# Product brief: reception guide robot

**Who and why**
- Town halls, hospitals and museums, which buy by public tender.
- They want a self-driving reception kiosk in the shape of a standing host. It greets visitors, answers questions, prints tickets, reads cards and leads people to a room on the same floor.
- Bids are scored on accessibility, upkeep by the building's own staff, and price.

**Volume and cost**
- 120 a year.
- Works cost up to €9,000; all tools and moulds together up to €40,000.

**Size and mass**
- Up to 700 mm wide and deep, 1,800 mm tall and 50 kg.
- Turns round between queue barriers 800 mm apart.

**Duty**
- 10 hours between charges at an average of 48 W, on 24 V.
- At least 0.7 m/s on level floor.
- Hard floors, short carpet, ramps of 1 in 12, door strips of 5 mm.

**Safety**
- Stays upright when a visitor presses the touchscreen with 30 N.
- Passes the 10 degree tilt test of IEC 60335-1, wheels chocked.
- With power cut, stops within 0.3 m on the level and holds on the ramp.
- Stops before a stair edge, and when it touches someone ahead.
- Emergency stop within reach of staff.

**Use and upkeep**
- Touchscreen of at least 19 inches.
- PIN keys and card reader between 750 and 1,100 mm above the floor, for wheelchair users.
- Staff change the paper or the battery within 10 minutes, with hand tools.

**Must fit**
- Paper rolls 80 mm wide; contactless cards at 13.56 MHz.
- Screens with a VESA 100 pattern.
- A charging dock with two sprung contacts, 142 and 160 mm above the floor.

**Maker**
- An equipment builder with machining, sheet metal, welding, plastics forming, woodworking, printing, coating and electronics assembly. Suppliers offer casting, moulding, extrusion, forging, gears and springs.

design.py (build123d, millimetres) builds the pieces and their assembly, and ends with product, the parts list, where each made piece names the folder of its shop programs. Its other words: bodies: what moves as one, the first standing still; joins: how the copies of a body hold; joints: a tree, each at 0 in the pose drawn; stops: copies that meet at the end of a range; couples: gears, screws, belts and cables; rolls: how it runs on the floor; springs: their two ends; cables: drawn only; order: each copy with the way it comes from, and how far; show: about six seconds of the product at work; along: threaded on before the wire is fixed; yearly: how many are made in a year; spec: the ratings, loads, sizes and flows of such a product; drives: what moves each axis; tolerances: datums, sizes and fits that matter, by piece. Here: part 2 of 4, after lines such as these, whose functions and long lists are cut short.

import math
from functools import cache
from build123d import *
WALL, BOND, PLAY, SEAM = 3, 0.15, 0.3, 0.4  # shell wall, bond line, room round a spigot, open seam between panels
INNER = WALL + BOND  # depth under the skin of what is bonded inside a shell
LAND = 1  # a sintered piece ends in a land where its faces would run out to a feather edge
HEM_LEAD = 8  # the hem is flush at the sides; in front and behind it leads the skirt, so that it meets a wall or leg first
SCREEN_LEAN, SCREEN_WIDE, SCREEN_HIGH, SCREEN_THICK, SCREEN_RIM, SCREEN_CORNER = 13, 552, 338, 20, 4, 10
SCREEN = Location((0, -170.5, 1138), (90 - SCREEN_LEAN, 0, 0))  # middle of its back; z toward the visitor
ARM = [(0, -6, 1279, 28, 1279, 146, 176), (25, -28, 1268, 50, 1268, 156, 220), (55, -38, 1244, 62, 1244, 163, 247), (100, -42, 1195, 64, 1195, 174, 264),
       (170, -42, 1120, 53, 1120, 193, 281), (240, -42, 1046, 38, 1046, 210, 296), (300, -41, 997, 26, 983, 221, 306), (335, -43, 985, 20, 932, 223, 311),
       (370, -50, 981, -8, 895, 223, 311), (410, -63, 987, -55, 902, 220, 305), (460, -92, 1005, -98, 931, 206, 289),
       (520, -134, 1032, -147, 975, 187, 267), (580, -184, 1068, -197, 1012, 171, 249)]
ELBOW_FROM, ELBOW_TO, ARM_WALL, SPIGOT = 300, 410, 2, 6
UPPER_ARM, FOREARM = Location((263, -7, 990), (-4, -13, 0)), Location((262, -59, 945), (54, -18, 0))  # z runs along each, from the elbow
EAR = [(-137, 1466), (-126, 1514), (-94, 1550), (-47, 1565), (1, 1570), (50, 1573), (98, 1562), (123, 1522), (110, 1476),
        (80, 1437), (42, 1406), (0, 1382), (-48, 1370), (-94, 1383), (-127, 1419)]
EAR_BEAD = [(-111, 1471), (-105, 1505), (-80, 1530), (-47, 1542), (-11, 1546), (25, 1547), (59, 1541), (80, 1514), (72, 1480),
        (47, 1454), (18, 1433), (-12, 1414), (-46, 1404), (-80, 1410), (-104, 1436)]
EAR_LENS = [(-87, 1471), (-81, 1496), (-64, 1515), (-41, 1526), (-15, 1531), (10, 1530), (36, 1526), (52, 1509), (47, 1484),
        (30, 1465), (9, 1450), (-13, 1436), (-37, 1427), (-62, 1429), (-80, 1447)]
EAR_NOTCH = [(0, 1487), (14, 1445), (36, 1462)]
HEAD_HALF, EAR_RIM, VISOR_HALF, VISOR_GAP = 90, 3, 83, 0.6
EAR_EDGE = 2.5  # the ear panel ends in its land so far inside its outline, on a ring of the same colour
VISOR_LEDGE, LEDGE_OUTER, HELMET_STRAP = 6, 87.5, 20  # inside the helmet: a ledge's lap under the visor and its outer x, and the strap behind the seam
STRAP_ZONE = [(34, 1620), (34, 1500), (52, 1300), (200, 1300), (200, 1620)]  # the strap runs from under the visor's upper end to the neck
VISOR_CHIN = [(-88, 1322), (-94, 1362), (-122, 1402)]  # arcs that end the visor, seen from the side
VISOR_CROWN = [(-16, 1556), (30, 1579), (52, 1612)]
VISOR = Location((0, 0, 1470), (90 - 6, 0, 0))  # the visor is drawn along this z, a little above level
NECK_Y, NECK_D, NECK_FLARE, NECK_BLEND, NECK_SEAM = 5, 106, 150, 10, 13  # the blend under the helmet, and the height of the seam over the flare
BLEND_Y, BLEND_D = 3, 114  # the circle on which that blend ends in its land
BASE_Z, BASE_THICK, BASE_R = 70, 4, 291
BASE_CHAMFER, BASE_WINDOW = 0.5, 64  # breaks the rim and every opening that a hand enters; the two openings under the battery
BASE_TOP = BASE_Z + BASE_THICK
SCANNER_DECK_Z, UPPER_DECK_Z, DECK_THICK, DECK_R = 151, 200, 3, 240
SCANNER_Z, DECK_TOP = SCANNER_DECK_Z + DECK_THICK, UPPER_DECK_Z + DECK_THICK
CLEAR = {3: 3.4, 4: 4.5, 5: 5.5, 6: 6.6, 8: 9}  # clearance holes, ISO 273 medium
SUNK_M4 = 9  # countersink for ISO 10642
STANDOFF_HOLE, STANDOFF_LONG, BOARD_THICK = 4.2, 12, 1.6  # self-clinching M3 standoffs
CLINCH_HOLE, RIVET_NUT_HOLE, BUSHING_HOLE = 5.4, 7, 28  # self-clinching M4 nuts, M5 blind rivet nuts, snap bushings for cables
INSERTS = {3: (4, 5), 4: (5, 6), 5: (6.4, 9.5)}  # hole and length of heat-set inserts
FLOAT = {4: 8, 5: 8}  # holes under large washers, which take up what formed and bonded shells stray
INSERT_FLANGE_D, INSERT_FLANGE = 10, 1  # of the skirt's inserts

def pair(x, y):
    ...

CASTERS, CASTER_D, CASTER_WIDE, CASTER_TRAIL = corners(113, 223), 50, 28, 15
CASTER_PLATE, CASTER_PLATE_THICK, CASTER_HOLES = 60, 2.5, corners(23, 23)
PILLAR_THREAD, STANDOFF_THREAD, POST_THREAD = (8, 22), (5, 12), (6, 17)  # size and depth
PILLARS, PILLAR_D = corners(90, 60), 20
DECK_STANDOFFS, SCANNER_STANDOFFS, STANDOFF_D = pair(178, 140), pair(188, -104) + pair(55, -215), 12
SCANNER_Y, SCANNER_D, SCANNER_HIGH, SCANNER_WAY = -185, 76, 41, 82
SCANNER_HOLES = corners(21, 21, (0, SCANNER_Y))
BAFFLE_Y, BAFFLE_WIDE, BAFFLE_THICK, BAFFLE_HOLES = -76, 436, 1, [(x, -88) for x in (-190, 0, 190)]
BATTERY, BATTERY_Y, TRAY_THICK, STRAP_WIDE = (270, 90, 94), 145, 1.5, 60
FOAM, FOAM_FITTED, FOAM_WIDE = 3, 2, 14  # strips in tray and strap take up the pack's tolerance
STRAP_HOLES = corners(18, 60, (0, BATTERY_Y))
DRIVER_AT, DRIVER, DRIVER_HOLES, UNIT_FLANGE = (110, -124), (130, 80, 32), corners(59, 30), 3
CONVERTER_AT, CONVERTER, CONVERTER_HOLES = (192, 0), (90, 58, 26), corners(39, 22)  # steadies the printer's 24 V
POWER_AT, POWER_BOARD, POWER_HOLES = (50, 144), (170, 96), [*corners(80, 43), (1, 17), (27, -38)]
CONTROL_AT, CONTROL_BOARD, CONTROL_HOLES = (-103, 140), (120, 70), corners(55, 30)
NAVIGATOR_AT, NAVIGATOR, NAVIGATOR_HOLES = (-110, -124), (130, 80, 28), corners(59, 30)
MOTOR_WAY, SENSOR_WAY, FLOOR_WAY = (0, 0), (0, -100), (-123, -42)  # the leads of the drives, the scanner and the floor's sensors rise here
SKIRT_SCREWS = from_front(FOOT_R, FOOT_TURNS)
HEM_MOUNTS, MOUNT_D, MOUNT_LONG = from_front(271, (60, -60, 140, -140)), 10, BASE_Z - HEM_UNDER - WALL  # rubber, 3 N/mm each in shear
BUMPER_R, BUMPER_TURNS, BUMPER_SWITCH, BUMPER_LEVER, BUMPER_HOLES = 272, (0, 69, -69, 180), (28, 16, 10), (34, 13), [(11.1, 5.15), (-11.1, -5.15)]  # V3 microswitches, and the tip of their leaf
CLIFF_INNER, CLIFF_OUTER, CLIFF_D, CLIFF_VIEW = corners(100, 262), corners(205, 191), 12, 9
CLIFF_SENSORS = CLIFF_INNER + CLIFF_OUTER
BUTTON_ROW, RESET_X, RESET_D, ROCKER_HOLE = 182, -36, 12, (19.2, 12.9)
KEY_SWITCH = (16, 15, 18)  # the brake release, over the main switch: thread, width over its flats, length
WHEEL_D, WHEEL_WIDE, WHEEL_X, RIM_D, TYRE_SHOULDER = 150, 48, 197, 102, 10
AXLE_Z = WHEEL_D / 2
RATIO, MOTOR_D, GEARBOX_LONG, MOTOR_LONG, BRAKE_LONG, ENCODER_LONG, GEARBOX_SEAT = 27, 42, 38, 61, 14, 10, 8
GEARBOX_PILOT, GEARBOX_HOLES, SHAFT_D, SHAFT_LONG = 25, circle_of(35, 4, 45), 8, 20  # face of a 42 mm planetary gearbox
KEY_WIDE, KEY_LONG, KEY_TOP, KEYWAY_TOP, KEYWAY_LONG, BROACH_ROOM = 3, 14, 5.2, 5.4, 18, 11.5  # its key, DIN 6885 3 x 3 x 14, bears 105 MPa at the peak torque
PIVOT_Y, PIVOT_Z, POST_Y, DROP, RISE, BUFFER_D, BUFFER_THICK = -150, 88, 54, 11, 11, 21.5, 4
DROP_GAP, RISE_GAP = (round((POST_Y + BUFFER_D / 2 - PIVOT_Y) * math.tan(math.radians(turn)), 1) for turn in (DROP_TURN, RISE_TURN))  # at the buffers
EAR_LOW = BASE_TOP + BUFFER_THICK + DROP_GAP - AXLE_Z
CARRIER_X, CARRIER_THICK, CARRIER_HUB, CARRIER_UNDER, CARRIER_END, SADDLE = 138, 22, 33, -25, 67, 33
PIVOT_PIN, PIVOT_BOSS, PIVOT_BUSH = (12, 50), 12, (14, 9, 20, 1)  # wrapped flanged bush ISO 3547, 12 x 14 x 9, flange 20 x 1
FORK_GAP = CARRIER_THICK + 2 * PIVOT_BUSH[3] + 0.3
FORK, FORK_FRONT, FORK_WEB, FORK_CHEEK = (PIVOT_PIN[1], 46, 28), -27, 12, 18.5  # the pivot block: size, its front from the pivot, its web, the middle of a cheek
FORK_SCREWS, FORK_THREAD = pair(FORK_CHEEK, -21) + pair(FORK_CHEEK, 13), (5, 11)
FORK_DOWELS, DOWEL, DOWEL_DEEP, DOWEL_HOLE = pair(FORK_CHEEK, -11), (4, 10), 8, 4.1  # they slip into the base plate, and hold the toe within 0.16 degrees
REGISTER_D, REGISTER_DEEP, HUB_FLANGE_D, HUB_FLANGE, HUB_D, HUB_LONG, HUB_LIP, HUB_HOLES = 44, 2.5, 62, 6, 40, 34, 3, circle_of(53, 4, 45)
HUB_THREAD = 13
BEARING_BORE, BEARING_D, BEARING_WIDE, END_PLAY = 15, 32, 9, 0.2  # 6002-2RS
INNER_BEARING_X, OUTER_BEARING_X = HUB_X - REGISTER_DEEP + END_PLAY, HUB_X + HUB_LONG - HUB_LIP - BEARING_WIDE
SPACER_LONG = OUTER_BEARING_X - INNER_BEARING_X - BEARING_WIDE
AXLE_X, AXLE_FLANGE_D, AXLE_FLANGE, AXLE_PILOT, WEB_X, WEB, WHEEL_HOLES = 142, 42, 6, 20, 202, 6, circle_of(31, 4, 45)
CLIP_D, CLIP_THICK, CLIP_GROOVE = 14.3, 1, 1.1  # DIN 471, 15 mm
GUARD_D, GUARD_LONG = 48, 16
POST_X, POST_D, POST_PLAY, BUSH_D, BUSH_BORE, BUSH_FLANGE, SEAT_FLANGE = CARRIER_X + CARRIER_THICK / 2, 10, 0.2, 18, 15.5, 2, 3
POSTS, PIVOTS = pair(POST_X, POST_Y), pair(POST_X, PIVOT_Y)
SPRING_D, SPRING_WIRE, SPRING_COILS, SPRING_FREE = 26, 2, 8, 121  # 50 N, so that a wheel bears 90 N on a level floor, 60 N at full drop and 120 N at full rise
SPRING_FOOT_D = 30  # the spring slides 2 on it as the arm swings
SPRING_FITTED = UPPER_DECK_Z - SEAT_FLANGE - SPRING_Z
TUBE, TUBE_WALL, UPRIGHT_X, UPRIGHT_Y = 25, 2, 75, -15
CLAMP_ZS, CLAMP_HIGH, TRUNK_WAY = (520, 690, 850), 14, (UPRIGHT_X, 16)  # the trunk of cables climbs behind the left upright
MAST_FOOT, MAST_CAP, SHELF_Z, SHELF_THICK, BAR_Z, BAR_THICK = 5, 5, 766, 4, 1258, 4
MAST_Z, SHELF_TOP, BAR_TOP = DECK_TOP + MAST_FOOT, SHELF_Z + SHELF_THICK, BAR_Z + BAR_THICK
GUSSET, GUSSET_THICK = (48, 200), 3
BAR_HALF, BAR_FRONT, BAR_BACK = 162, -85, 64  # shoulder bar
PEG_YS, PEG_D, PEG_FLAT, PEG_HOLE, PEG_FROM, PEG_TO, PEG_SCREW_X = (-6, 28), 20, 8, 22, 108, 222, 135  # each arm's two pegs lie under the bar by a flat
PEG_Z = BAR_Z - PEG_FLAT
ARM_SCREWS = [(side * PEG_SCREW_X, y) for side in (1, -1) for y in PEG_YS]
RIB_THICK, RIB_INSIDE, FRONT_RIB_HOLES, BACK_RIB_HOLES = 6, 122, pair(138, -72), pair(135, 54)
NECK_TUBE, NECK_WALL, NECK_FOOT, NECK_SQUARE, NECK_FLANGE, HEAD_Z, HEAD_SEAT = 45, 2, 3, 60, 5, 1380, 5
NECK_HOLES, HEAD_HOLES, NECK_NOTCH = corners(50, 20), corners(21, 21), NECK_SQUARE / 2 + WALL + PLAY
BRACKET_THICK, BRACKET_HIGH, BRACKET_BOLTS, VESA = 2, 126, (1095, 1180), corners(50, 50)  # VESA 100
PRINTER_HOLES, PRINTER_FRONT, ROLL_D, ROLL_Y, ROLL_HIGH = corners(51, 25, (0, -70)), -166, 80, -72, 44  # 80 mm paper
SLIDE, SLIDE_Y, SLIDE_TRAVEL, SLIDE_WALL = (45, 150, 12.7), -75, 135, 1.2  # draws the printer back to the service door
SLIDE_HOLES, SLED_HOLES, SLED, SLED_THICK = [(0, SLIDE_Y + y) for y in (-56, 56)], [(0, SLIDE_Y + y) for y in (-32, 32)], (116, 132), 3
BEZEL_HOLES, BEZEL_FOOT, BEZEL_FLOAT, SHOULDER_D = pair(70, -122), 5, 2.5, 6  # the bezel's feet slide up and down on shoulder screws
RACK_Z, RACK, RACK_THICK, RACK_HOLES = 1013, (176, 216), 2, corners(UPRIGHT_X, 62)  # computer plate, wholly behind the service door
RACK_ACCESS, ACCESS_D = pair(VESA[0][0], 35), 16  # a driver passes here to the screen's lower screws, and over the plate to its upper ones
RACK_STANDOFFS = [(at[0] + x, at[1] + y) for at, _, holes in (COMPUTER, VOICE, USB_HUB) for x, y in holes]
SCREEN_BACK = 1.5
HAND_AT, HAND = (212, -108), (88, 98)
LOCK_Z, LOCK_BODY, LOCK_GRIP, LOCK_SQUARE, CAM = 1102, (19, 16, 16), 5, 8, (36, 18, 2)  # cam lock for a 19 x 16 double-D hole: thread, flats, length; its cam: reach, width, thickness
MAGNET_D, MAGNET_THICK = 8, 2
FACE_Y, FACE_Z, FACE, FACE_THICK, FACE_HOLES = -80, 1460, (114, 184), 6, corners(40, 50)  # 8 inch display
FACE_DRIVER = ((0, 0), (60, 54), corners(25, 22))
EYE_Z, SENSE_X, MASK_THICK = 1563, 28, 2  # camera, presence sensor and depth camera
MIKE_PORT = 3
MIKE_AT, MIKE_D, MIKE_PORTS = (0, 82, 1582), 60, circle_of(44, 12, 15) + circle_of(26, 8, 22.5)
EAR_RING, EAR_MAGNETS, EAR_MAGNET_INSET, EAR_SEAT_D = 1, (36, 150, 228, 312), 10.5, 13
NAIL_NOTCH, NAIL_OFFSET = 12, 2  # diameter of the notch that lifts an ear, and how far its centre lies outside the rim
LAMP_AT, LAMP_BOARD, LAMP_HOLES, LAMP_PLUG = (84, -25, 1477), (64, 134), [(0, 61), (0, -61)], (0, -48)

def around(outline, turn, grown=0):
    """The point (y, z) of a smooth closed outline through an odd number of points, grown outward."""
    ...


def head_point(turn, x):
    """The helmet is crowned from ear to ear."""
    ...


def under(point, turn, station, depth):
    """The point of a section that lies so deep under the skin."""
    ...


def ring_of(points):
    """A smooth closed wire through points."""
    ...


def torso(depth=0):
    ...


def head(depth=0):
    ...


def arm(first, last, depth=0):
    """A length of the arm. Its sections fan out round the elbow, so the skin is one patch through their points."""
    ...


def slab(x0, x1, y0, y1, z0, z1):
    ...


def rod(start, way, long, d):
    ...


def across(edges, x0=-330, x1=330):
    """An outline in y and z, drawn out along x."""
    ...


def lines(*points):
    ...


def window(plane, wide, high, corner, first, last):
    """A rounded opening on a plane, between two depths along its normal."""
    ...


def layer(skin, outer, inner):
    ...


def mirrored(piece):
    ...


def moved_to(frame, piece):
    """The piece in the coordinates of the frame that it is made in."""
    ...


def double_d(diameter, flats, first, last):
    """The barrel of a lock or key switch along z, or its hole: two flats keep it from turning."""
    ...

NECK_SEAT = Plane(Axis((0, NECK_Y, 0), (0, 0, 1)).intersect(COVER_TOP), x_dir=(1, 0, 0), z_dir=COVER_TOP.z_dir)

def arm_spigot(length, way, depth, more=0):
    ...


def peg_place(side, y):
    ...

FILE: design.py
def peg_bar(grown=0):
    with BuildPart() as bar:
        Cylinder(PEG_D / 2 + grown, PEG_TO - PEG_FROM, align=UP)
        chamfer(bar.edges().filter_by(GeomType.CIRCLE), 1)
        split(bisect_by=Plane.XZ.offset(-PEG_FLAT - grown))
    return bar.part


def make_arm_peg():
    """Bonded into the arm in a jig; it passes the torso's wall, and is screwed from above through the shoulder bar"""
    with BuildPart() as peg:
        add(peg_bar())
        with Locations(Plane((0, PEG_FLAT, PEG_SCREW_X - PEG_FROM), z_dir=(0, 1, 0))):
            Hole(6 / 2)
    return peg.part


@cache
def make_upper_arm_left():
    with BuildPart() as limb:
        add(arm(0, ELBOW_FROM) - torso(-PLAY))
        add(arm(20, ELBOW_FROM + 4, ARM_WALL) - torso(-PLAY - ARM_WALL), mode=Mode.SUBTRACT)
        add(arm_spigot(ELBOW_FROM, -1, ARM_WALL - 0.2, 1), mode=Mode.SUBTRACT)
        for y in PEG_YS:  # sockets of the pegs; a web ties each to both walls
            boss = slab(0, 330, y - WALL / 2, y + WALL / 2, PEG_Z - 2 * PEG_D, PEG_Z) + slab(0, 330, y - PEG_D / 2 - WALL, y + PEG_D / 2 + WALL, PEG_Z - PEG_D / 2 - WALL, 1300)
            add((arm(16, 150, ARM_WALL / 2) & boss) - torso(-PLAY - ARM_WALL / 2))
            add(peg_place(1, y) * peg_bar(BOND), mode=Mode.SUBTRACT)
    return moved_to(UPPER_ARM, limb.part)


@cache
def make_elbow_left():
    with BuildPart() as elbow:
        add(arm(ELBOW_FROM, ELBOW_TO))
        add(arm(ELBOW_FROM - 2, ELBOW_TO + 2, 2 * ARM_WALL), mode=Mode.SUBTRACT)
        for length, way in ((ELBOW_FROM, -1), (ELBOW_TO, 1)):
            add(arm_spigot(length, way, ARM_WALL + PLAY) - arm_spigot(length, way, 2 * ARM_WALL - 0.5, 1))
    return elbow.part


@cache
def make_forearm_left():
    with BuildPart() as limb:
        add(arm(ELBOW_TO, ARM[-1][0]))
        add(SCREEN * slab(0, 400, -300, 300, -4, 100), mode=Mode.SUBTRACT)
        add(window(Plane(SCREEN * Pos(*HAND_AT)), *HAND, 30, -9, -0.5))  # the hand, flat behind the screen
        add(arm(ELBOW_TO - 4, ARM[-1][0], ARM_WALL) - SCREEN * slab(0, 400, -300, 300, -3, 100), mode=Mode.SUBTRACT)
        add(arm_spigot(ELBOW_TO, 1, ARM_WALL - 0.2, 1), mode=Mode.SUBTRACT)
    return moved_to(FOREARM, limb.part)


def make_upper_arm_right():
    return mirrored(make_upper_arm_left())


def make_elbow_right():
    return mirrored(make_elbow_left())


def make_forearm_right():
    return mirrored(make_forearm_left())


# ---- Head

def neck_square(grown, low, high):
    return window(Plane((0, NECK_Y, 0)), NECK_SQUARE + 2 * grown, NECK_SQUARE + 2 * grown, 4 + grown, low, high)


def neck_column():
    """Blends into the helmet's underside, and ends on it in a land."""
    with BuildPart() as column:
        add([rod((0, NECK_Y, 1290), (0, 0, 1), 110, NECK_D).split(NECK_SEAT.offset(1)), head(-BOND - LAND / 2)])
        fillet(column.faces().filter_by(GeomType.CYLINDER).edges().filter_by(GeomType.BSPLINE), NECK_BLEND)
        add(rod((0, BLEND_Y, 1290), (0, 0, 1), 110, BLEND_D), mode=Mode.INTERSECT)
        add(head(-BOND), mode=Mode.SUBTRACT)
    return column.part


def make_neck_collar():
    """Bonded under the helmet; its square boss sits on the neck's flange, and its flare on the shoulder cover."""
    with BuildPart() as collar:
        with BuildSketch(Plane(NECK_SEAT.origin, x_dir=(1, 0, 0), z_dir=-NECK_SEAT.y_dir)):
            with BuildLine():
                spigot = NECK_D / 2 - WALL - PLAY
                Polyline((NECK_D / 2 - 2, 12), (0, 12), (0, -4), (spigot, -4), (spigot, 0), (NECK_FLARE / 2, 0), (NECK_FLARE / 2, 1.5))
                ThreePointArc((NECK_FLARE / 2, 1.5), (NECK_D / 2 + 7, 4.5), (NECK_D / 2 - 2, 12))
            make_face()
        revolve(axis=Axis(NECK_SEAT.origin, NECK_SEAT.z_dir))
        add(neck_column())
        add(rod(NECK_SEAT.offset(NECK_SEAM).origin, NECK_SEAT.z_dir, 1, NECK_D + 10) - rod((0, NECK_Y, 1290), (0, 0, 1), 110, NECK_D - 1.6), mode=Mode.SUBTRACT)
        add(neck_square(WALL, 1328, HEAD_Z + HEAD_SEAT))
        add([rod((0, NECK_Y, 1290), (0, 0, 1), 120, NECK_D - 10) - head(-WALL), neck_square(PLAY, 1290, HEAD_Z)], mode=Mode.SUBTRACT)
        with Locations((0, NECK_Y, HEAD_Z)):
            Hole(NECK_TUBE / 2 - NECK_WALL, 10)
            with Locations(*HEAD_HOLES):
                Hole(CLEAR[5] / 2, 10)
    return collar.part


def visor_ends(grown=0):
    return [Edge.make_three_point_arc(*[(y + grown, z) for y, z in arc]) for arc in (VISOR_CHIN, VISOR_CROWN)]


def visor_zone(grown=0, half=None):
    """Where the helmet's band is visor."""
    (chin, crown), half = visor_ends(grown), half or VISOR_HALF + grown
    return across([chin, *lines(chin @ 1, (-90, 1500), crown @ 0), crown, *lines(crown @ 1, (-200, 1612), (-200, 1322), chin @ 0)], -half, half)


@cache
def make_helmet_left():
    """The halves are bonded on the strap and the neck collar."""
    with BuildPart() as helmet:
        add(layer(head, 0, WALL))
        add(slab(BOND / 2, HEAD_HALF - BOND, -200, 200, 1300, 1620), mode=Mode.INTERSECT)
        add(visor_zone(VISOR_GAP), mode=Mode.SUBTRACT)
        add(slab(-NECK_NOTCH, NECK_NOTCH, NECK_Y - NECK_NOTCH, NECK_Y + NECK_NOTCH, 1300, 1400), mode=Mode.SUBTRACT)
        add([rod(Vector(MIKE_AT) + Vector(port), (0, 0, 1), 30, MIKE_PORT) for port in MIKE_PORTS], mode=Mode.SUBTRACT)
    return helmet.part


def make_helmet_right():
    return mirrored(make_helmet_left())


def head_prism(x, depth):
    """The helmet's section at an x, so deep under its skin, drawn out to both sides."""
    section = Face(ring_of([under(head_point, 12 * k, x, depth) for k in range(30)]))
    return Solid.extrude(section.translate((-HEAD_HALF, 0, 0)), (2 * HEAD_HALF, 0, 0))


@cache
def make_visor_ledge_left():
    """Bonded under the edge of the helmet's opening; the visor lies on it. Both long edges have a land"""
    inner = VISOR_HALF - VISOR_LEDGE
    with BuildPart() as ledge:
        add(layer(head, INNER, INNER + WALL))
        add(visor_zone(2 * VISOR_LEDGE, HEAD_HALF) & slab(inner, LEDGE_OUTER, -200, 200, 1300, 1620), mode=Mode.INTERSECT)
        add(head_prism(inner + LAND, INNER), mode=Mode.INTERSECT)
        add(head_prism(LEDGE_OUTER - LAND, INNER + WALL), mode=Mode.SUBTRACT)
    return ledge.part


def make_visor_ledge_right():
    return mirrored(make_visor_ledge_left())


def make_helmet_strap():
    """Backs the helmet's seam, carries the visor's upper end, and has a ring for the microphones"""
    with BuildPart() as strap:
        add(across(lines(*STRAP_ZONE, STRAP_ZONE[0]), -HELMET_STRAP / 2, HELMET_STRAP / 2))
        add(head(INNER + WALL), mode=Mode.SUBTRACT)
        add(rod(MIKE_AT, (0, 0, 1), 30, MIKE_D))
        add(rod(MIKE_AT, (0, 0, 1), 40, MIKE_D - 10), mode=Mode.SUBTRACT)
        add(head(INNER), mode=Mode.INTERSECT)
    return strap.part


def make_visor():
    with BuildPart() as visor:
        add(layer(head, 0, WALL))
        add(visor_zone(), mode=Mode.INTERSECT)
    return moved_to(VISOR, visor.part)


def ear_outline(outline, x, grown=0):
    return ring_of([Vector(x, *around(outline, 12 * k, grown)) for k in range(30)])


def ear_prism(outline, x0, x1, grown=0):
    return Solid.extrude(Face(ear_outline(outline, x0, grown)), (x1 - x0, 0, 0))


def ear_notch(grown=0):
    (y, z), *mouth = EAR_NOTCH
    corner = [(y - grown, z + 3 * grown), (mouth[0][0] - grown, mouth[0][1]), (mouth[1][0] + grown, mouth[1][1])]
    return across(lines(*corner, corner[0]), HEAD_HALF, HEAD_HALF + 20)


EAR_SEATS = [around(EAR, turn, -EAR_MAGNET_INSET) for turn in EAR_MAGNETS]


def make_ear_ring():
    """Steel, bonded on the helmet's rim; the ear's magnets hold on its lobes, and a notch at the lower rear one lets a fingernail under the ear"""
    with BuildPart() as ring:
        with BuildSketch():
            for grown, mode in ((1, Mode.ADD), (-4, Mode.SUBTRACT)):
                add(Face(ring_of([Vector(*around(EAR, -12 * k, grown)) for k in range(30)])), mode=mode)
            for turn, seat in zip(EAR_MAGNETS, EAR_SEATS):
                (y, z), (y0, z0) = seat, around(EAR, turn)
                with Locations(Pos(y, z) * Rot(0, 0, math.degrees(math.atan2(z0 - z, y0 - y)))):
                    Circle(EAR_SEAT_D / 2)
                    Rectangle(EAR_MAGNET_INSET - 2, EAR_SEAT_D, align=(Align.MIN, Align.CENTER))
            pierce((NAIL_NOTCH, [around(EAR, EAR_MAGNETS[2], NAIL_OFFSET)]))
            pierce((CLEAR[3], EAR_SEATS))  # it is held by these while its edges are broken and it is painted
        extrude(amount=EAR_RING)
    return ring.part


@cache
def make_ear_panel_left():
    """Pulls off its magnets, and bares the boards and screws in the head."""
    x, y, z = LAMP_AT
    seat = HEAD_HALF + EAR_RING
    with BuildPart() as panel:
        add(Solid.make_loft([ear_outline(EAR, seat + LAND, -EAR_EDGE), ear_outline(EAR, HEAD_HALF + 4.5, -6), ear_outline(EAR_BEAD, HEAD_HALF + 9)]))
        extrude(panel.faces().sort_by(Axis.X)[0], amount=LAND, dir=(-1, 0, 0))
        add(ear_prism(EAR, HEAD_HALF - 4, seat + 0.5, -4.5).cut(*[rod((0, *at), (1, 0, 0), seat, EAR_SEAT_D + 9) for at in EAR_SEATS]))  # lip
        add(Solid.make_loft([ear_outline(EAR, HEAD_HALF - 5, -6.5), ear_outline(EAR, seat + 0.2, -6.5), ear_outline(EAR_BEAD, HEAD_HALF + 5)], ruled=True), mode=Mode.SUBTRACT)
        for at in EAR_SEATS:
            add(rod((seat, *at), (1, 0, 0), 2.5, EAR_SEAT_D - 1))
            add(rod((seat, *at), (1, 0, 0), MAGNET_THICK, MAGNET_D + 0.2), mode=Mode.SUBTRACT)
        add(ear_prism(EAR_BEAD, HEAD_HALF + 7, HEAD_HALF + 10, -3), mode=Mode.SUBTRACT)
        add(ear_prism(EAR_LENS, HEAD_HALF, HEAD_HALF + 10) - ear_notch(), mode=Mode.SUBTRACT)
        for _, up in LAMP_HOLES:  # bosses of the lamp board
            add(rod((x, y, z + up), (1, 0, 0), HEAD_HALF + 6 - x, 8))
            add(rod((x, y, z + up), (1, 0, 0), 9, 4), mode=Mode.SUBTRACT)
    return panel.part


@cache
def make_ear_lens_left():
    with BuildPart() as lens:
        add(Solid.make_loft([ear_outline(EAR_LENS, HEAD_HALF + 7.2, -BOND), ear_outline(EAR_LENS, HEAD_HALF + 9.5, -5), ear_outline(EAR_LENS, HEAD_HALF + 11, -14)]))
        add(ear_prism(EAR_LENS, HEAD_HALF + 3, HEAD_HALF + 7.2, -BOND))
        add(ear_notch(BOND), mode=Mode.SUBTRACT)
    return lens.part


def make_ear_panel_right():
    return mirrored(make_ear_panel_left())


def make_ear_lens_right():
    return mirrored(make_ear_lens_left())


# ---- Chassis, all of it

def shifted(holes, at):
    return [(at[0] + x, at[1] + y) for x, y in holes]


def pierce(*patterns):
    """Cuts (diameter, places) patterns out of the open sketch."""
    for diameter, places in patterns:
        with Locations(*places):
            Circle(diameter / 2, mode=Mode.SUBTRACT)


def turned(*outline):
    """Revolves an outline of (diameter, z) corners in the open part."""
    with BuildSketch(Plane.XZ) as section:
        Polygon(*[(diameter / 2, z) for diameter, z in outline], align=None)
    revolve(section.sketch, Axis.Z)


def sleeve(outside, bore, long, lead=0.3):
    with BuildPart() as piece:
        Cylinder(outside / 2, long, align=(Align.CENTER, Align.CENTER, Align.MIN))
        if lead:
            chamfer(piece.edges().filter_by(GeomType.CIRCLE), lead)
        Hole(bore / 2)
    return piece.part


def tapped_bar(diameter, long, thread, deep):
    """A round bar with a thread in each end."""
    with BuildPart() as bar:
        Cylinder(diameter / 2, long, align=(Align.CENTER, Align.CENTER, Align.MIN))
        chamfer(bar.edges().filter_by(GeomType.CIRCLE), 0.5)
        with Locations(Pos(0, 0, long), Rot(180, 0, 0)):
            Hole(thread / 2, deep)
    return bar.part


def bumper_place(turn):
    return Pos(0, HEM_LEAD if turn == 180 else -HEM_LEAD) * Rot(0, 0, turn) * Pos(0, -BUMPER_R, BASE_TOP)


BUMPER_SCREWS = [tuple((bumper_place(turn) * Pos(*hole)).position)[:2] for turn in BUMPER_TURNS for hole in BUMPER_HOLES]
BASE_THREADS = [hole for at in CASTERS for hole in shifted(CASTER_HOLES, at)] + STRAP_HOLES + HEM_MOUNTS
PIVOT_SCREWS, PIVOT_DOWELS = ([hole for at in PIVOTS for hole in shifted(holes, at)] for holes in (FORK_SCREWS, FORK_DOWELS))


def base_blank():
    wheel_in, wheel_out = WHEEL_X - WHEEL_WIDE / 2, WHEEL_X + WHEEL_WIDE / 2
    with BuildPart() as plate:
        with BuildSketch():
            Circle(BASE_R)
            with BuildSketch(mode=Mode.PRIVATE) as bay:  # room for motor, carrier and wheel, and to draw the wheel off its axle
                for first, last, half in ((12, CARRIER_X, MOTOR_D / 2 + 6), (CARRIER_X - 4, wheel_in, CARRIER_HUB + 7), (wheel_in - 4, wheel_out + 36, WHEEL_D / 2 + 5)):
                    with Locations((first, 0)):
                        Rectangle(last - first, 2 * half, align=(Align.MIN, Align.CENTER))
                fillet(bay.vertices(), 4)
            add([bay.sketch, bay.sketch.rotate(Axis.Z, 180)], mode=Mode.SUBTRACT)
            pierce((4, BASE_THREADS), (3, BUMPER_SCREWS), (DOWEL_HOLE, PIVOT_DOWELS), (CLEAR[5], DECK_STANDOFFS + SCANNER_STANDOFFS + PIVOT_SCREWS), (FLOAT[5], SKIRT_SCREWS),
                   (CLEAR[6], POSTS), (CLEAR[8], PILLARS), (CLIFF_D + PLAY, CLIFF_SENSORS), (SCANNER_WAY, [(0, SCANNER_Y)]), (BASE_WINDOW, pair(76, BATTERY_Y)))
        extrude(amount=BASE_THICK)
    return plate.part


def handled_outlines(face):
    """The rim of one of the base plate's faces, and its large openings."""
    return [wire for wire in face.wires() if wire.bounding_box().size.X > BASE_WINDOW / 2]


def make_base_plate():
    with BuildPart() as plate:
        add(base_blank())
        chamfer([edge for face in plate.faces().filter_by(Plane.XY) for wire in handled_outlines(face) for edge in wire.edges()], BASE_CHAMFER)
    return plate.part


def make_scanner_deck():
    with BuildPart() as deck:
        with BuildSketch() as outline:
            Circle(DECK_R)
            split(bisect_by=Plane.XZ.offset(-BAFFLE_Y - 2))
            fillet(outline.vertices().filter_by(lambda v: abs(v.Y - BAFFLE_Y - 2) < 0.1), 4)
            pierce((CLEAR[5], SCANNER_STANDOFFS), (CLEAR[3], SCANNER_HOLES), (CLINCH_HOLE, BAFFLE_HOLES))
        extrude(amount=DECK_THICK)
    return deck.part


DECK_BOARDS = shifted(POWER_HOLES, POWER_AT) + shifted(CONTROL_HOLES, CONTROL_AT)
CONVERTER_SCREWS = shifted([hole[::-1] for hole in CONVERTER_HOLES], CONVERTER_AT)
DECK_NUTS = shifted(DRIVER_HOLES, DRIVER_AT) + shifted(NAVIGATOR_HOLES, NAVIGATOR_AT) + CONVERTER_SCREWS


def make_upper_deck():
    """Carries all the boards of the chassis. The scanner lifts out through it, and a driver reaches through it to the battery's strap."""
    with BuildPart() as deck:
        with BuildSketch():
            Circle(DECK_R)
            pierce((CLEAR[6], POSTS), (CLEAR[8], PILLARS), (CLEAR[5], DECK_STANDOFFS), (BUSHING_HOLE, [MOTOR_WAY, SENSOR_WAY, FLOOR_WAY]), (STANDOFF_HOLE, DECK_BOARDS),
                   (CLINCH_HOLE, DECK_NUTS), (SCANNER_WAY, [(0, SCANNER_Y)]), (10, STRAP_HOLES), (70, [(-194, 0)]))
        extrude(amount=DECK_THICK)
    return deck.part


def make_pillar():
    return tapped_bar(PILLAR_D, UPPER_DECK_Z - BASE_TOP, *PILLAR_THREAD)


def make_deck_standoff():
    return tapped_bar(STANDOFF_D, UPPER_DECK_Z - BASE_TOP, *STANDOFF_THREAD)


def make_scanner_standoff():
    return tapped_bar(STANDOFF_D, SCANNER_DECK_Z - BASE_TOP, *STANDOFF_THREAD)


def folded(plane, path, thick, radius, wide):
    """Sheet bent along a path of corners, which lie in the middle of its thickness."""
    with BuildPart() as sheet:
        with BuildSketch(plane):
            with BuildLine():
                FilletPolyline(*path, radius=radius + thick / 2)
            trace(line_width=thick)
        extrude(amount=wide / 2, both=True)
    return sheet.part


def make_slit_baffle():
    """Matt black wall behind the scanner."""
    half = BAFFLE_THICK / 2
    with BuildPart() as baffle:
        add(folded(Plane.YZ, [(BAFFLE_Y - 22, half), (BAFFLE_Y + half, half), (BAFFLE_Y + half, UPPER_DECK_Z - SCANNER_Z - 2)], BAFFLE_THICK, 1, BAFFLE_WIDE))
        with Locations(*BAFFLE_HOLES):
            Hole(CLEAR[4] / 2)
    return baffle.part


def make_battery_tray():
    half, end = TRAY_THICK / 2, (BATTERY[0] + TRAY_THICK) / 2 + FOAM_FITTED
    with BuildPart() as tray:
        add(folded(Plane.XZ, [(-end, 20), (-end, half), (end, half), (end, 20)], TRAY_THICK, 1.5, BATTERY[1]))
        with BuildSketch():
            RectangleRounded(STRAP_WIDE, BATTERY[1] + 48, 5)
        extrude(amount=TRAY_THICK)
        with Locations(*shifted(STRAP_HOLES, (0, -BATTERY_Y))):
            Hole(CLEAR[4] / 2)
    return tray.part


def make_battery_strap():
    half = TRAY_THICK / 2
    side, top = BATTERY[1] / 2 + FOAM_FITTED + half, BATTERY[2] + FOAM_FITTED + half
    with BuildPart() as strap:
        add(folded(Plane.YZ, [(-side - 21, half), (-side, half), (-side, top), (side, top), (side, half), (side + 21, half)], TRAY_THICK, 1.5, STRAP_WIDE))
        with Locations(*shifted(STRAP_HOLES, (0, -BATTERY_Y))):
            Hole(CLEAR[4] / 2)
    return strap.part


def make_battery_pad():
    with BuildPart() as pad:
        with BuildSketch():
            RectangleRounded(STRAP_WIDE - 4, FOAM_WIDE, 2)
        extrude(amount=FOAM)
    return pad.part


def bare_board(size, holes):
    with BuildPart() as board:
        with BuildSketch():
            RectangleRounded(*size, 3)
            pierce((3.2, holes))
        extrude(amount=BOARD_THICK)
    return board.part


def make_power_board():
    return bare_board(POWER_BOARD, POWER_HOLES)


def make_chassis_board():
    return bare_board(CONTROL_BOARD, CONTROL_HOLES)


def make_ear_lamp_board():
    return bare_board(LAMP_BOARD, LAMP_HOLES)


# ---- Drive unit. Each piece lies along z, outward

@cache
def make_drive_carrier_left():
    """The trailing arm: it holds gearbox and hub in line, with its pivot ahead and the spring's ear behind; y is up."""
    pivot = PIVOT_Y, PIVOT_Z - AXLE_Z
    with BuildPart() as carrier:
        with BuildSketch() as outline:
            with BuildLine():
                nose = [(PIVOT_Y, pivot[1] + side * PIVOT_BOSS) for side in (-1, 1)]
                Polyline(nose[0], (-CARRIER_HUB, pivot[1]), (-CARRIER_HUB, CARRIER_UNDER), (CARRIER_HUB, CARRIER_UNDER), (CARRIER_HUB, EAR_LOW), (CARRIER_END, EAR_LOW),
                         (CARRIER_END, SADDLE), (-CARRIER_HUB, SADDLE), nose[1])
                ThreePointArc(nose[1], (PIVOT_Y - PIVOT_BOSS, pivot[1]), nose[0])
            make_face()
            fillet(outline.vertices().filter_by(lambda v: v.Y == CARRIER_UNDER), 6)
            fillet(outline.vertices().filter_by(lambda v: 0 < v.Y < SADDLE and abs(v.X) == CARRIER_HUB), 4.5)
            pierce((PIVOT_BUSH[0], [pivot]))
        extrude(amount=CARRIER_THICK)
        with Locations((0, 0, CARRIER_THICK)):
            CounterBoreHole(GEARBOX_PILOT / 2, REGISTER_D / 2, REGISTER_DEEP)
            with Locations(*GEARBOX_HOLES):
                CounterBoreHole(CLEAR[4] / 2, 7.5 / 2, CARRIER_THICK - GEARBOX_SEAT)
            with Locations(*HUB_HOLES):
                Hole(4 / 2, HUB_THREAD)
        with Locations(Plane((POST_Y, SADDLE, CARRIER_THICK / 2), z_dir=(0, 1, 0))):
            Hole(BUSH_D / 2, SADDLE - EAR_LOW + 5)
    return carrier.part

def make_drive_carrier_right():
    return mirrored(make_drive_carrier_left())


def make_pivot_block():
    """A fork for the arm, on two dowels that set the wheel's toe; z is up, and a set screw holds the pin."""
    pin = PIVOT_Z - BASE_TOP
    with BuildPart() as block:
        with BuildSketch():
            with Locations((0, FORK_FRONT)):
                RectangleRounded(*FORK[:2], 2, align=(Align.CENTER, Align.MIN))
            with Locations((0, FORK_FRONT + FORK_WEB)):
                RectangleRounded(FORK_GAP, FORK[1], 4.5, align=(Align.CENTER, Align.MIN), mode=Mode.SUBTRACT)
        extrude(amount=FORK[2])
        with Locations(Plane.YZ * Pos(0, pin)):
            Hole(PIVOT_PIN[0] / 2)
        with Locations((FORK_CHEEK, 0, FORK[2])):
            Hole(5 / 2, FORK[2] - pin)
        for places, diameter, deep in ((FORK_SCREWS, *FORK_THREAD), (FORK_DOWELS, DOWEL[0], DOWEL_DEEP)):
            with Locations(*[Pos(*place) * Rot(180, 0, 0) for place in places]):
                Hole(diameter / 2, deep)
    return block.part


def make_wheel_hub():
    """Both bearings sit in one bore, against its lip; the carrier closes it."""
    spigot, register = END_PLAY - REGISTER_DEEP, REGISTER_D - 0.04
    with BuildPart() as hub:
        turned((BEARING_D + 1, spigot), (register - 1, spigot), (register, spigot + 0.5), (register, 0), (HUB_FLANGE_D, 0), (HUB_FLANGE_D, HUB_FLANGE), (HUB_D, HUB_FLANGE),
               (HUB_D, HUB_LONG - 0.5), (HUB_D - 1, HUB_LONG), (BEARING_D - 4, HUB_LONG), (BEARING_D - 4, HUB_LONG - HUB_LIP), (BEARING_D, HUB_LONG - HUB_LIP), (BEARING_D, spigot + 0.5))
        with Locations(*HUB_HOLES):
            Hole(CLEAR[4] / 2)
    return hub.part


def make_wheel_axle():
    """Keyed on the gearbox's shaft, and hollow beyond it so that the broach runs through. The flange is knurled for the hair guard."""
    clip, shoulder, flange, web = (x - AXLE_X for x in (INNER_BEARING_X, OUTER_BEARING_X + BEARING_WIDE, WEB_X - AXLE_FLANGE, WEB_X))
    pilot = AXLE_PILOT - 0.04
    with BuildPart() as axle:
        turned((SHAFT_D, 0.4), (SHAFT_D + 0.8, 0), (BEARING_BORE - 1, 0), (BEARING_BORE, 0.5), (BEARING_BORE, clip - CLIP_GROOVE), (CLIP_D, clip - CLIP_GROOVE), (CLIP_D, clip), (BEARING_BORE, clip),
               (BEARING_BORE, shoulder), (BEARING_BORE + 5, shoulder), (BEARING_BORE + 5, flange), (AXLE_FLANGE_D, flange), (AXLE_FLANGE_D, web - 0.5), (AXLE_FLANGE_D - 1, web),
               (pilot, web), (pilot, web + WEB - 1.5), (pilot - 1, web + WEB - 1), (BROACH_ROOM, web + WEB - 1), (BROACH_ROOM, KEYWAY_LONG + 1.05), (SHAFT_D, KEYWAY_LONG))
        with BuildSketch():
            Rectangle(KEYWAY_TOP, KEY_WIDE, align=(Align.MIN, Align.CENTER))
        extrude(amount=KEYWAY_LONG + 2, mode=Mode.SUBTRACT)
        with Locations(*WHEEL_HOLES):
            Hole(4 / 2)
    return axle.part


def make_inner_spacer():
    return sleeve(BEARING_BORE + 4, BEARING_BORE + 0.2, SPACER_LONG)


def make_outer_spacer():
    return sleeve(BEARING_D - 0.2, BEARING_D - 4, SPACER_LONG)


def make_hair_guard():
    """Turns with the wheel and overlaps the hub's nose."""
    return sleeve(GUARD_D, AXLE_FLANGE_D - 0.09, GUARD_LONG)


def make_wheel_rim():
    web, bore = WEB_X - WHEEL_X + WHEEL_WIDE / 2, RIM_D - 8
    with BuildPart() as rim:
        turned((bore, 0), (RIM_D - 2, 0), (RIM_D, 1), (RIM_D, WHEEL_WIDE - 1), (RIM_D - 2, WHEEL_WIDE), (bore, WHEEL_WIDE), (bore, web + WEB), (AXLE_PILOT, web + WEB),
               (AXLE_PILOT, web + 0.5), (AXLE_PILOT + 1, web), (bore, web))
        with Locations(*WHEEL_HOLES):
            Hole(CLEAR[4] / 2)
    return rim.part


def make_tyre():
    with BuildPart() as tyre:
        Cylinder(WHEEL_D / 2, WHEEL_WIDE)
        fillet(tyre.edges().filter_by(GeomType.CIRCLE), TYRE_SHOULDER)
        Hole((RIM_D + 0.1) / 2)
    return tyre.part


def make_guide_post():
    """Guides the spring and ties the deck down against it; the carrier swings round it without touching."""
    return tapped_bar(POST_D, UPPER_DECK_Z - BASE_TOP, *POST_THREAD)


def make_spring_foot():
    """The spring stands on its flange, and so keeps it in the carrier's ear."""
    long, outside = SADDLE - EAR_LOW - 0.5, BUSH_D + 0.09
    with BuildPart() as foot:
        turned((BUSH_BORE, -long), (outside - 1, -long), (outside, 0.5 - long), (outside, 0), (SPRING_FOOT_D, 0), (SPRING_FOOT_D, BUSH_FLANGE), (BUSH_BORE, BUSH_FLANGE))
    return foot.part


def make_spring_seat():
    """Guides the spring and carries the upper buffer."""
    long, bore = SPRING_FITTED - RISE_GAP - BUFFER_THICK, POST_D + POST_PLAY
    with BuildPart() as seat:
        turned((bore, 0), (BUFFER_D - 1, 0), (BUFFER_D, 0.5), (BUFFER_D, long), (SPRING_D + 1, long), (SPRING_D + 1, long + SEAT_FLANGE), (bore, long + SEAT_FLANGE))
    return seat.part


def make_suspension_spring():
    return sleeve(SPRING_D, SPRING_D - 2 * SPRING_WIRE, SPRING_FITTED, 0)


def make_buffer():
    return sleeve(BUFFER_D, POST_D - 0.3, BUFFER_THICK, 0)


# ---- Mast, all of it

def make_mast_foot():
    with BuildPart() as foot:
        with BuildSketch():
            RectangleRounded(2 * PILLARS[0][0] + 30, 2 * PILLARS[-1][1] + 40, 15)
            pierce((CLEAR[8], PILLARS), (64, [MOTOR_WAY]), (90, [(0, 92), (0, -92)]))
        extrude(amount=MAST_FOOT)
    return foot.part


def make_upright():
    with BuildPart() as tube:
        with BuildSketch():
            RectangleRounded(TUBE, TUBE, 3)
            RectangleRounded(TUBE - 2 * TUBE_WALL, TUBE - 2 * TUBE_WALL, 3 - TUBE_WALL, mode=Mode.SUBTRACT)
        extrude(amount=BAR_Z - MAST_CAP - MAST_Z)
        add([rod((-TUBE, 0, z - MAST_Z), (1, 0, 0), 2 * TUBE, RIVET_NUT_HOLE) for z in BRACKET_BOLTS], mode=Mode.SUBTRACT)
        add([rod((0, 0, RACK_Z + up - MAST_Z), (0, 1, 0), TUBE, RIVET_NUT_HOLE) for x, up in RACK_HOLES if x > 0], mode=Mode.SUBTRACT)
    return tube.part


def make_gusset():
    wide, high = GUSSET
    with BuildPart() as gusset:
        with BuildSketch():
            Polygon((8, 0), (wide, 0), (wide, 8), (8, high), (0, high), (0, 8), align=None)
        extrude(amount=GUSSET_THICK)
    return gusset.part


def make_printer_shelf():
    with BuildPart() as shelf:
        with BuildSketch() as outline:
            half = [(30, -151), (82, -134), (100, -100), (100, 40)]
            Polygon(*half, *[(-x, y) for x, y in half[::-1]], align=None)
            fillet(outline.vertices(), 8)
            with Locations(*pair(UPRIGHT_X, UPRIGHT_Y)):
                RectangleRounded(TUBE + 0.4, TUBE + 0.4, 3, mode=Mode.SUBTRACT)
            pierce((4, SLIDE_HOLES), (5, BEZEL_HOLES), (BUSHING_HOLE, [TRUNK_WAY]), (50, pair(58, -74)))
        extrude(amount=SHELF_THICK)
    return shelf.part


def sled_blank():
    with BuildPart() as blank:
        with BuildSketch(), Locations((0, SLIDE_Y)):
            RectangleRounded(*SLED, 6)
        extrude(amount=SLED_THICK)
    return blank.part


def make_printer_sled():
    """Rides on the slide, between the uprights."""
    with BuildPart() as sled:
        add(sled_blank())
        with Locations(*PRINTER_HOLES):
            Hole(CLINCH_HOLE / 2)
        with Locations(*[(*hole, SLED_THICK) for hole in SLED_HOLES]):
            CounterSinkHole(CLEAR[4] / 2, SUNK_M4 / 2, counter_sink_angle=90)
    return sled.part


def make_mast_cap():
    with BuildPart() as cap:
        with BuildSketch():
            RectangleRounded(2 * UPRIGHT_X + TUBE + 14, 70, 6)
            pierce((5, NECK_HOLES), (BUSHING_HOLE, [(0, NECK_Y)]), (6, pair(UPRIGHT_X, UPRIGHT_Y)))
        extrude(amount=MAST_CAP)
    return cap.part


def make_shoulder_bar():
    """Carries arms, torso and neck; all its screws go in from above."""
    with BuildPart() as bar:
        with BuildSketch():
            with Locations((0, BAR_FRONT)):
                RectangleRounded(2 * BAR_HALF, BAR_BACK - BAR_FRONT, 8, align=(Align.CENTER, Align.MIN))
            pierce((CLINCH_HOLE, FRONT_RIB_HOLES + BACK_RIB_HOLES), (CLEAR[5], NECK_HOLES), (CLEAR[6], ARM_SCREWS), (NECK_TUBE - 2 * NECK_WALL, [(0, NECK_Y)]))
        extrude(amount=BAR_THICK)
    return bar.part


def make_neck_foot():
    with BuildPart() as foot:
        with BuildSketch():
            with Locations((0, 2)):
                RectangleRounded(120, 68, 8)
            pierce((CLEAR[5], NECK_HOLES), (NECK_TUBE - 2 * NECK_WALL, [(0, NECK_Y)]))
        extrude(amount=NECK_FOOT)
    return foot.part


def make_neck_tube():
    return sleeve(NECK_TUBE, NECK_TUBE - 2 * NECK_WALL, HEAD_Z - NECK_FLANGE - BAR_TOP - NECK_FOOT, 0)


def make_neck_flange():
    with BuildPart() as flange:
        with BuildSketch():
            RectangleRounded(NECK_SQUARE, NECK_SQUARE, 4)
            pierce((5, HEAD_HOLES), (NECK_TUBE - 2 * NECK_WALL, [(0, 0)]))
        extrude(amount=NECK_FLANGE)
    return flange.part


@cache
def make_screen_bracket_left():
    """In the screen's frame: a flange behind the screen and a cheek on the upright."""
    side, half, rear = UPRIGHT_X + TUBE / 2 + BRACKET_THICK / 2, BRACKET_THICK / 2, UPRIGHT_Y + TUBE / 2
    with BuildPart() as bracket:
        add(folded(Plane.XZ, [(38, -half), (side, -half), (side, -20)], BRACKET_THICK, 2, BRACKET_HIGH))
        root = [SCREEN * Pos(0, up * BRACKET_HIGH / 2, -20) for up in (-1, 1)]
        low, high = ((place.position.Y, place.position.Z) for place in root)
        cheek = across(lines(low, (rear, BRACKET_BOLTS[0] - 15), (rear, BRACKET_BOLTS[1] + 15), high, low), side - half, side + half)
        holes = [rod((0, UPRIGHT_Y, z), (1, 0, 0), 100, CLEAR[5]) for z in BRACKET_BOLTS] + [rod((0, -85, 1136), (1, 0, 0), 100, 64)]
        add(SCREEN.inverse() * cheek.cut(*holes))
        with Locations(*[hole for hole in VESA if hole[0] > 0]):
            Hole(CLEAR[4] / 2, 5)
    return bracket.part


def make_screen_bracket_right():
    return mirrored(make_screen_bracket_left())


def make_computer_plate():
    with BuildPart() as plate:
        with BuildSketch():
            RectangleRounded(*RACK, 6)
            pierce((CLEAR[5], RACK_HOLES), (STANDOFF_HOLE, RACK_STANDOFFS), (ACCESS_D, RACK_ACCESS))
        extrude(amount=RACK_THICK)
    return plate.part


def make_screen_rim():
    """One flat bar, bent round the screen and butted in the middle of its lower edge."""
    with BuildPart() as rim:
        with BuildSketch():
            RectangleRounded(SCREEN_WIDE, SCREEN_HIGH, SCREEN_CORNER)
            offset(amount=-SCREEN_RIM, mode=Mode.SUBTRACT)
            with Locations((0, -SCREEN_HIGH / 2)):
                Rectangle(SEAM, 20, mode=Mode.SUBTRACT)
        extrude(amount=SCREEN_THICK)
    return rim.part


def make_screen_back():
    with BuildPart() as back:
        with BuildSketch():
            RectangleRounded(SCREEN_WIDE - 2 * SCREEN_RIM - 0.2, SCREEN_HIGH - 2 * SCREEN_RIM - 0.2, SCREEN_CORNER - SCREEN_RIM)
            pierce((CLEAR[4], VESA), (36, [(0, 0)]))  # VESA 100
            with Locations(*pair(170, 90)), GridLocations(0, 10, 1, 6):  # vents
                SlotOverall(80, 4, mode=Mode.SUBTRACT)
        extrude(amount=SCREEN_BACK)
    return back.part


EYES = [(x, EYE_Z - FACE_Z) for x in (0, SENSE_X, -SENSE_X)]
FACE_PLANE = Plane((0, FACE_Y, FACE_Z), x_dir=(-1, 0, 0), z_dir=(0, 1, 0))  # the front of the head bracket, looking back


def make_head_bracket():
    half, foot = BRACKET_THICK / 2, HEAD_Z + HEAD_SEAT
    with BuildPart() as bracket:
        add(folded(Plane.YZ, [(NECK_Y + 38, foot + half), (FACE_Y + half, foot + half), (FACE_Y + half, EYE_Z + 9)], BRACKET_THICK, 2, 92))
        add([rod((x, y + NECK_Y, HEAD_Z), (0, 0, 1), 10, CLEAR[5]) for x, y in HEAD_HOLES] + [rod((0, NECK_Y, HEAD_Z), (0, 0, 1), 10, BUSHING_HOLE)], mode=Mode.SUBTRACT)
        with BuildSketch(FACE_PLANE):
            for diameter, places in ((CLEAR[3], FACE_HOLES), (STANDOFF_HOLE, FACE_DRIVER[2]), (14, [(0, -46)]), (8, EYES)):
                with Locations(*places):
                    Circle(diameter / 2)
        extrude(amount=BRACKET_THICK, mode=Mode.SUBTRACT)
    return bracket.part


def make_face_mask():
    """Frames the face display behind the visor; both cameras and the presence sensor look through it."""
    with BuildPart() as mask:
        with BuildSketch():
            with Locations((0, 7)):
                RectangleRounded(140, 216, 34)
            RectangleRounded(FACE[0] - 6, FACE[1] - 12, 12, mode=Mode.SUBTRACT)
            pierce((9, EYES))
        extrude(amount=MASK_THICK)
    return mask.part


# ---- Bought parts, modelled simply

UP, DOWN = (Align.CENTER, Align.CENTER, Align.MIN), (Align.CENTER, Align.CENTER, Align.MAX)
CAP_HEAD = {3: (5.5, 2.5), 4: (7, 3), 5: (8.5, 4), 6: (10, 5), 8: (13, 6)}  # ISO 4762: head and key


def socket(key, top, deep):
    with BuildSketch(Plane.XY.offset(top)) as hexagon:
        RegularPolygon(key / 2, 6, major_radius=False)
    extrude(hexagon.sketch, amount=-deep, mode=Mode.SUBTRACT)


@cache
def cap_screw(d, long):
    with BuildPart() as screw:
        turned((0, -long), (d, -long), (d, 0), (CAP_HEAD[d][0], 0), (CAP_HEAD[d][0], d), (0, d))
        socket(CAP_HEAD[d][1], d, 0.55 * d)
    return screw.part


@cache
def round_screw(d, long, head, high, key):
    with BuildPart() as screw:
        turned((0, -long), (d, -long), (d, 0), (head, 0), (head, 0.3 * high), (0.55 * head, high), (0, high))
        socket(key, high, 0.6 * high)
    return screw.part


@cache
def sunk_screw(d, long, key):
    head = 2.24 * d
    with BuildPart() as screw:
        turned((0, -long), (d, -long), (d, (d - head) / 2), (head, 0), (0, 0))
        socket(key, 0, 0.43 * d)
    return screw.part


def washer_screw(plain, d, thick):
    """A screw with a captive large washer."""
    with BuildPart() as screw:
        add(plain.moved(Pos(0, 0, thick)))
        Cylinder(1.5 * d, thick, align=UP)
    return screw.part


def make_bezel_screw():
    shoulder = BEZEL_FOOT + 2 * BEZEL_FLOAT
    with BuildPart() as screw:
        turned((0, -9.5), (5, -9.5), (5, 0), (SHOULDER_D, 0), (SHOULDER_D, shoulder), (10, shoulder), (10, shoulder + 4.5), (0, shoulder + 4.5))
        socket(3, shoulder + 4.5, 2.5)
    return screw.part


def make_set_screw():
    with BuildPart() as screw:
        turned((0, -8), (3.5, -8), (5, -7.25), (5, 0), (0, 0))
        socket(2.5, 0, 2)
    return screw.part


def dowel(diameter, long):
    with BuildPart() as pin:
        Cylinder(diameter / 2, long, align=UP)
        chamfer(pin.edges().filter_by(GeomType.CIRCLE), diameter / 12)
    return pin.part


def make_pivot_bush():
    seat, long, flange_d, flange = PIVOT_BUSH
    outside, bore = seat + 0.05, PIVOT_PIN[0] + 0.05
    with BuildPart() as bush:
        turned((bore, flange - long), (outside - 0.8, flange - long), (outside, flange - long + 0.6), (outside, 0), (flange_d, 0), (flange_d, flange), (bore, flange))
    return bush.part


def make_hem_mount():
    with BuildPart() as mount:
        turned((0, 6), (4, 6), (4, 0), (MOUNT_D, 0), (MOUNT_D, MOUNT_LONG), (4, MOUNT_LONG), (4, MOUNT_LONG + 10), (0, MOUNT_LONG + 10))
    return mount.part


def make_bumper_switch():
    """Its spring leaf points to -y. It is bent to lie 0.5 from the tray, and after the switch has opened it gives until it lies on the case."""
    (wide, deep, high), (reach, out) = BUMPER_SWITCH, BUMPER_LEVER
    with BuildPart() as switch:
        with BuildSketch():
            RectangleRounded(wide, deep, 2)
            pierce((3.1, BUMPER_HOLES))
        extrude(amount=high)
        with BuildSketch(Plane.XY.offset(3)):
            with Locations((0, -deep / 2)):
                Polygon((-12, 0), (reach - 4, -out), (reach, -out), (reach, 0.5 - out), (reach - 4, 0.5 - out), (-10, 0), align=None)
        extrude(amount=4)
    return switch.part


def make_cliff_sensor():
    with BuildPart() as sensor:
        turned((0, -10), (CLIFF_D, -10), (CLIFF_D, 0), (CLIFF_D + 5, 0), (CLIFF_D + 5, 2), (CLIFF_D, 2), (CLIFF_D, 10), (0, 10))
    return sensor.part


def make_reset_button():
    with BuildPart() as button:
        turned((0, -14), (RESET_D, -14), (RESET_D, 0), (RESET_D + 3, 0), (RESET_D + 3, 1.5), (9, 1.5), (9, 3.5), (0, 3.5))
    return button.part


def key_slot(top):
    with Locations((0, 0, top)):
        Box(1.5, 7, 6, align=DOWN, mode=Mode.SUBTRACT)


def make_brake_release_switch():
    """Drawn without its key."""
    thread, flats, long = KEY_SWITCH
    with BuildPart() as switch:
        turned((0, 0), (thread + 3, 0), (thread + 3, 2), (thread + 1, 3), (0, 3))
        add(double_d(thread, flats, -long, 0))
        key_slot(3)
    return switch.part


def make_door_lock():
    thread, flats, long = LOCK_BODY
    with BuildPart() as lock:
        turned((0, 0), (thread + 4, 0), (thread + 4, 2), (thread + 1, 3.5), (0, 3.5))
        add(double_d(thread, flats, -long, 0))
        with Locations((0, 0, 3.5)):
            CounterBoreHole(12.1 / 2, 15.1 / 2, 2)
    return lock.part


def make_lock_plug():
    """Drawn without its key."""
    with BuildPart() as core:
        turned((0, -LOCK_BODY[2] - 0.2), (12, -LOCK_BODY[2] - 0.2), (12, 1.6), (15, 1.6), (15, 3.5), (0, 3.5))
        with Locations(Pos(0, 0, -LOCK_BODY[2] - 0.2 - CAM[2]) * FLIP):
            Box(LOCK_SQUARE, LOCK_SQUARE, CAM[2], align=DOWN)
            Hole(4 / 2, 8)
        key_slot(3.5)
    return core.part


def make_lock_cam():
    reach, wide, thick = CAM
    with BuildPart() as cam:
        with BuildSketch():
            with Locations((0, -wide / 2)):
                RectangleRounded(wide, reach + wide / 2, 5, align=(Align.CENTER, Align.MIN))
            Rectangle(LOCK_SQUARE + 0.1, LOCK_SQUARE + 0.1, mode=Mode.SUBTRACT)
        extrude(amount=-thick)
    return cam.part


def make_slide_track():
    wide, long, high = SLIDE
    with BuildPart() as track:
        with Locations((0, SLIDE_Y)):
            Box(wide, long, high - 1, align=UP)
            with Locations((0, 0, SLIDE_WALL)):
                Box(wide - 12, long, high, align=UP, mode=Mode.SUBTRACT)
        with Locations(*SLIDE_HOLES):
            Hole(CLEAR[4] / 2)
    return track.part


def make_slide_runner():
    """With holes through which the track's screws go in; balls and middle member are left off"""
    wide, long, high = SLIDE
    with BuildPart() as runner:
        with BuildSketch(Plane.XY.offset(high)):
            with Locations((0, SLIDE_Y)):
                Rectangle(wide - 12.1, long)
            pierce((4, SLED_HOLES), (9, SLIDE_HOLES))
        extrude(amount=-7)
    return runner.part


def make_rivet_nut():
    """Its small countersunk head and the bulge behind the wall are left off"""
    with BuildPart() as nut:
        turned((5.2, 0), (5.2, -4), (5, -4), (5, -10), (RIVET_NUT_HOLE, -10), (RIVET_NUT_HOLE, 0))
    return nut.part


def make_cable_bushing():
    """Its locking fingers are left off"""
    with BuildPart() as bushing:
        turned((23, 1.5), (23, -9), (BUSHING_HOLE - 1, -9), (BUSHING_HOLE, -8), (BUSHING_HOLE, 0), (32, 0), (32, 1.5))
    return bushing.part


def make_cable_clamp():
    """A self-adhesive base with its tie."""
    with BuildPart() as clamp:
        Box(19, 19, 4.5, align=UP)
        with BuildSketch(Plane.XZ), Locations((0, CLAMP_HIGH)):
            Circle(10)
            Circle(8.5, mode=Mode.SUBTRACT)
        extrude(amount=2.4, both=True)
    return clamp.part


@cache
def insert(d):
    hole, long = INSERTS[d]
    with BuildPart() as piece:
        Cylinder(hole / 2, long, align=DOWN)
        Hole(d / 2)
    return piece.part


def make_skirt_insert():
    """Its flange bears on the base plate round the large hole, so that the screw cannot draw it out of the foot."""
    with BuildPart() as piece:
        add(insert(5))
        Cylinder(INSERT_FLANGE_D / 2, INSERT_FLANGE, align=DOWN)
        Hole(5 / 2)
    return piece.part


def make_clinch_nut():
    with BuildPart() as nut:
        turned((4, -0.9), (CLINCH_HOLE, -0.9), (CLINCH_HOLE, 0), (7.9, 0), (7.9, 2), (4, 2))
    return nut.part


def hex_nut(d, flats, high):
    with BuildPart() as nut:
        with BuildSketch():
            RegularPolygon(flats / 2, 6, major_radius=False)
            Circle(d / 2, mode=Mode.SUBTRACT)
        extrude(amount=high)
    return nut.part


def make_circlip():
    with BuildPart() as clip:
        with BuildSketch():
            with Locations((0, -0.5)):
                Circle(9.2)
            Circle(CLIP_D / 2, mode=Mode.SUBTRACT)
            Rectangle(2, 12, align=(Align.CENTER, Align.MIN), mode=Mode.SUBTRACT)
        extrude(amount=CLIP_THICK)
    return clip.part


def make_gearbox_case():
    with BuildPart() as case:
        turned((SHAFT_D + 0.1, -GEARBOX_LONG), (MOTOR_D, -GEARBOX_LONG), (MOTOR_D, 0), (GEARBOX_PILOT - 0.04, 0), (GEARBOX_PILOT - 0.04, 2), (SHAFT_D + 0.1, 2),
               (SHAFT_D + 0.1, -14), (33, -14), (33, 4 - GEARBOX_LONG), (SHAFT_D + 0.1, 4 - GEARBOX_LONG))
        with Locations(*GEARBOX_HOLES):
            Hole(2, 10)
    return case.part


def make_gearbox_output():
    with BuildPart() as shaft:
        turned((0, -26), (32, -26), (32, -14.1), (SHAFT_D - 0.02, -14.1), (SHAFT_D - 0.02, SHAFT_LONG), (0, SHAFT_LONG))
        add(slab(0, KEY_TOP, -KEY_WIDE / 2, KEY_WIDE / 2, SHAFT_LONG - 1 - KEY_LONG, SHAFT_LONG - 1))
    return shaft.part


def make_motor_stator():
    front, back = -GEARBOX_LONG, -GEARBOX_LONG - MOTOR_LONG
    with BuildPart() as stator:
        turned((5.06, back), (MOTOR_D, back), (MOTOR_D, front), (5.06, front), (5.06, front - 7), (23, front - 7), (23, back + 7), (5.06, back + 7))
    return stator.part


def make_motor_rotor():
    front, back = -GEARBOX_LONG, -GEARBOX_LONG - MOTOR_LONG
    with BuildPart() as rotor:
        turned((0, back - BRAKE_LONG - 7), (5, back - BRAKE_LONG - 7), (5, back + 7.1), (22, back + 7.1), (22, front - 7.1), (5, front - 7.1), (5, front + 6), (8, front + 6), (8, -26.5), (0, -26.5))
    return rotor.part


def make_motor_brake():
    back = -GEARBOX_LONG - MOTOR_LONG
    with BuildPart() as brake:
        turned((5.2, back - BRAKE_LONG), (MOTOR_D - 2, back - BRAKE_LONG), (MOTOR_D - 2, back), (5.2, back))
    return brake.part


def make_wheel_encoder():
    back = -GEARBOX_LONG - MOTOR_LONG - BRAKE_LONG
    with BuildPart() as encoder:
        turned((0, back - ENCODER_LONG), (38, back - ENCODER_LONG), (38, back), (5.2, back), (5.2, back - 8), (0, back - 8))
    return encoder.part


def make_caster_plate():
    with BuildPart() as plate:
        with BuildSketch():
            RectangleRounded(CASTER_PLATE, CASTER_PLATE, 7)
            pierce((CLEAR[4], CASTER_HOLES))
        extrude(amount=-CASTER_PLATE_THICK)
        turned((0, 0), (0, -16), (14, -16), (14, -14.1), (8, -14.1), (8, -8), (34, -8), (34, 0))
    return plate.part
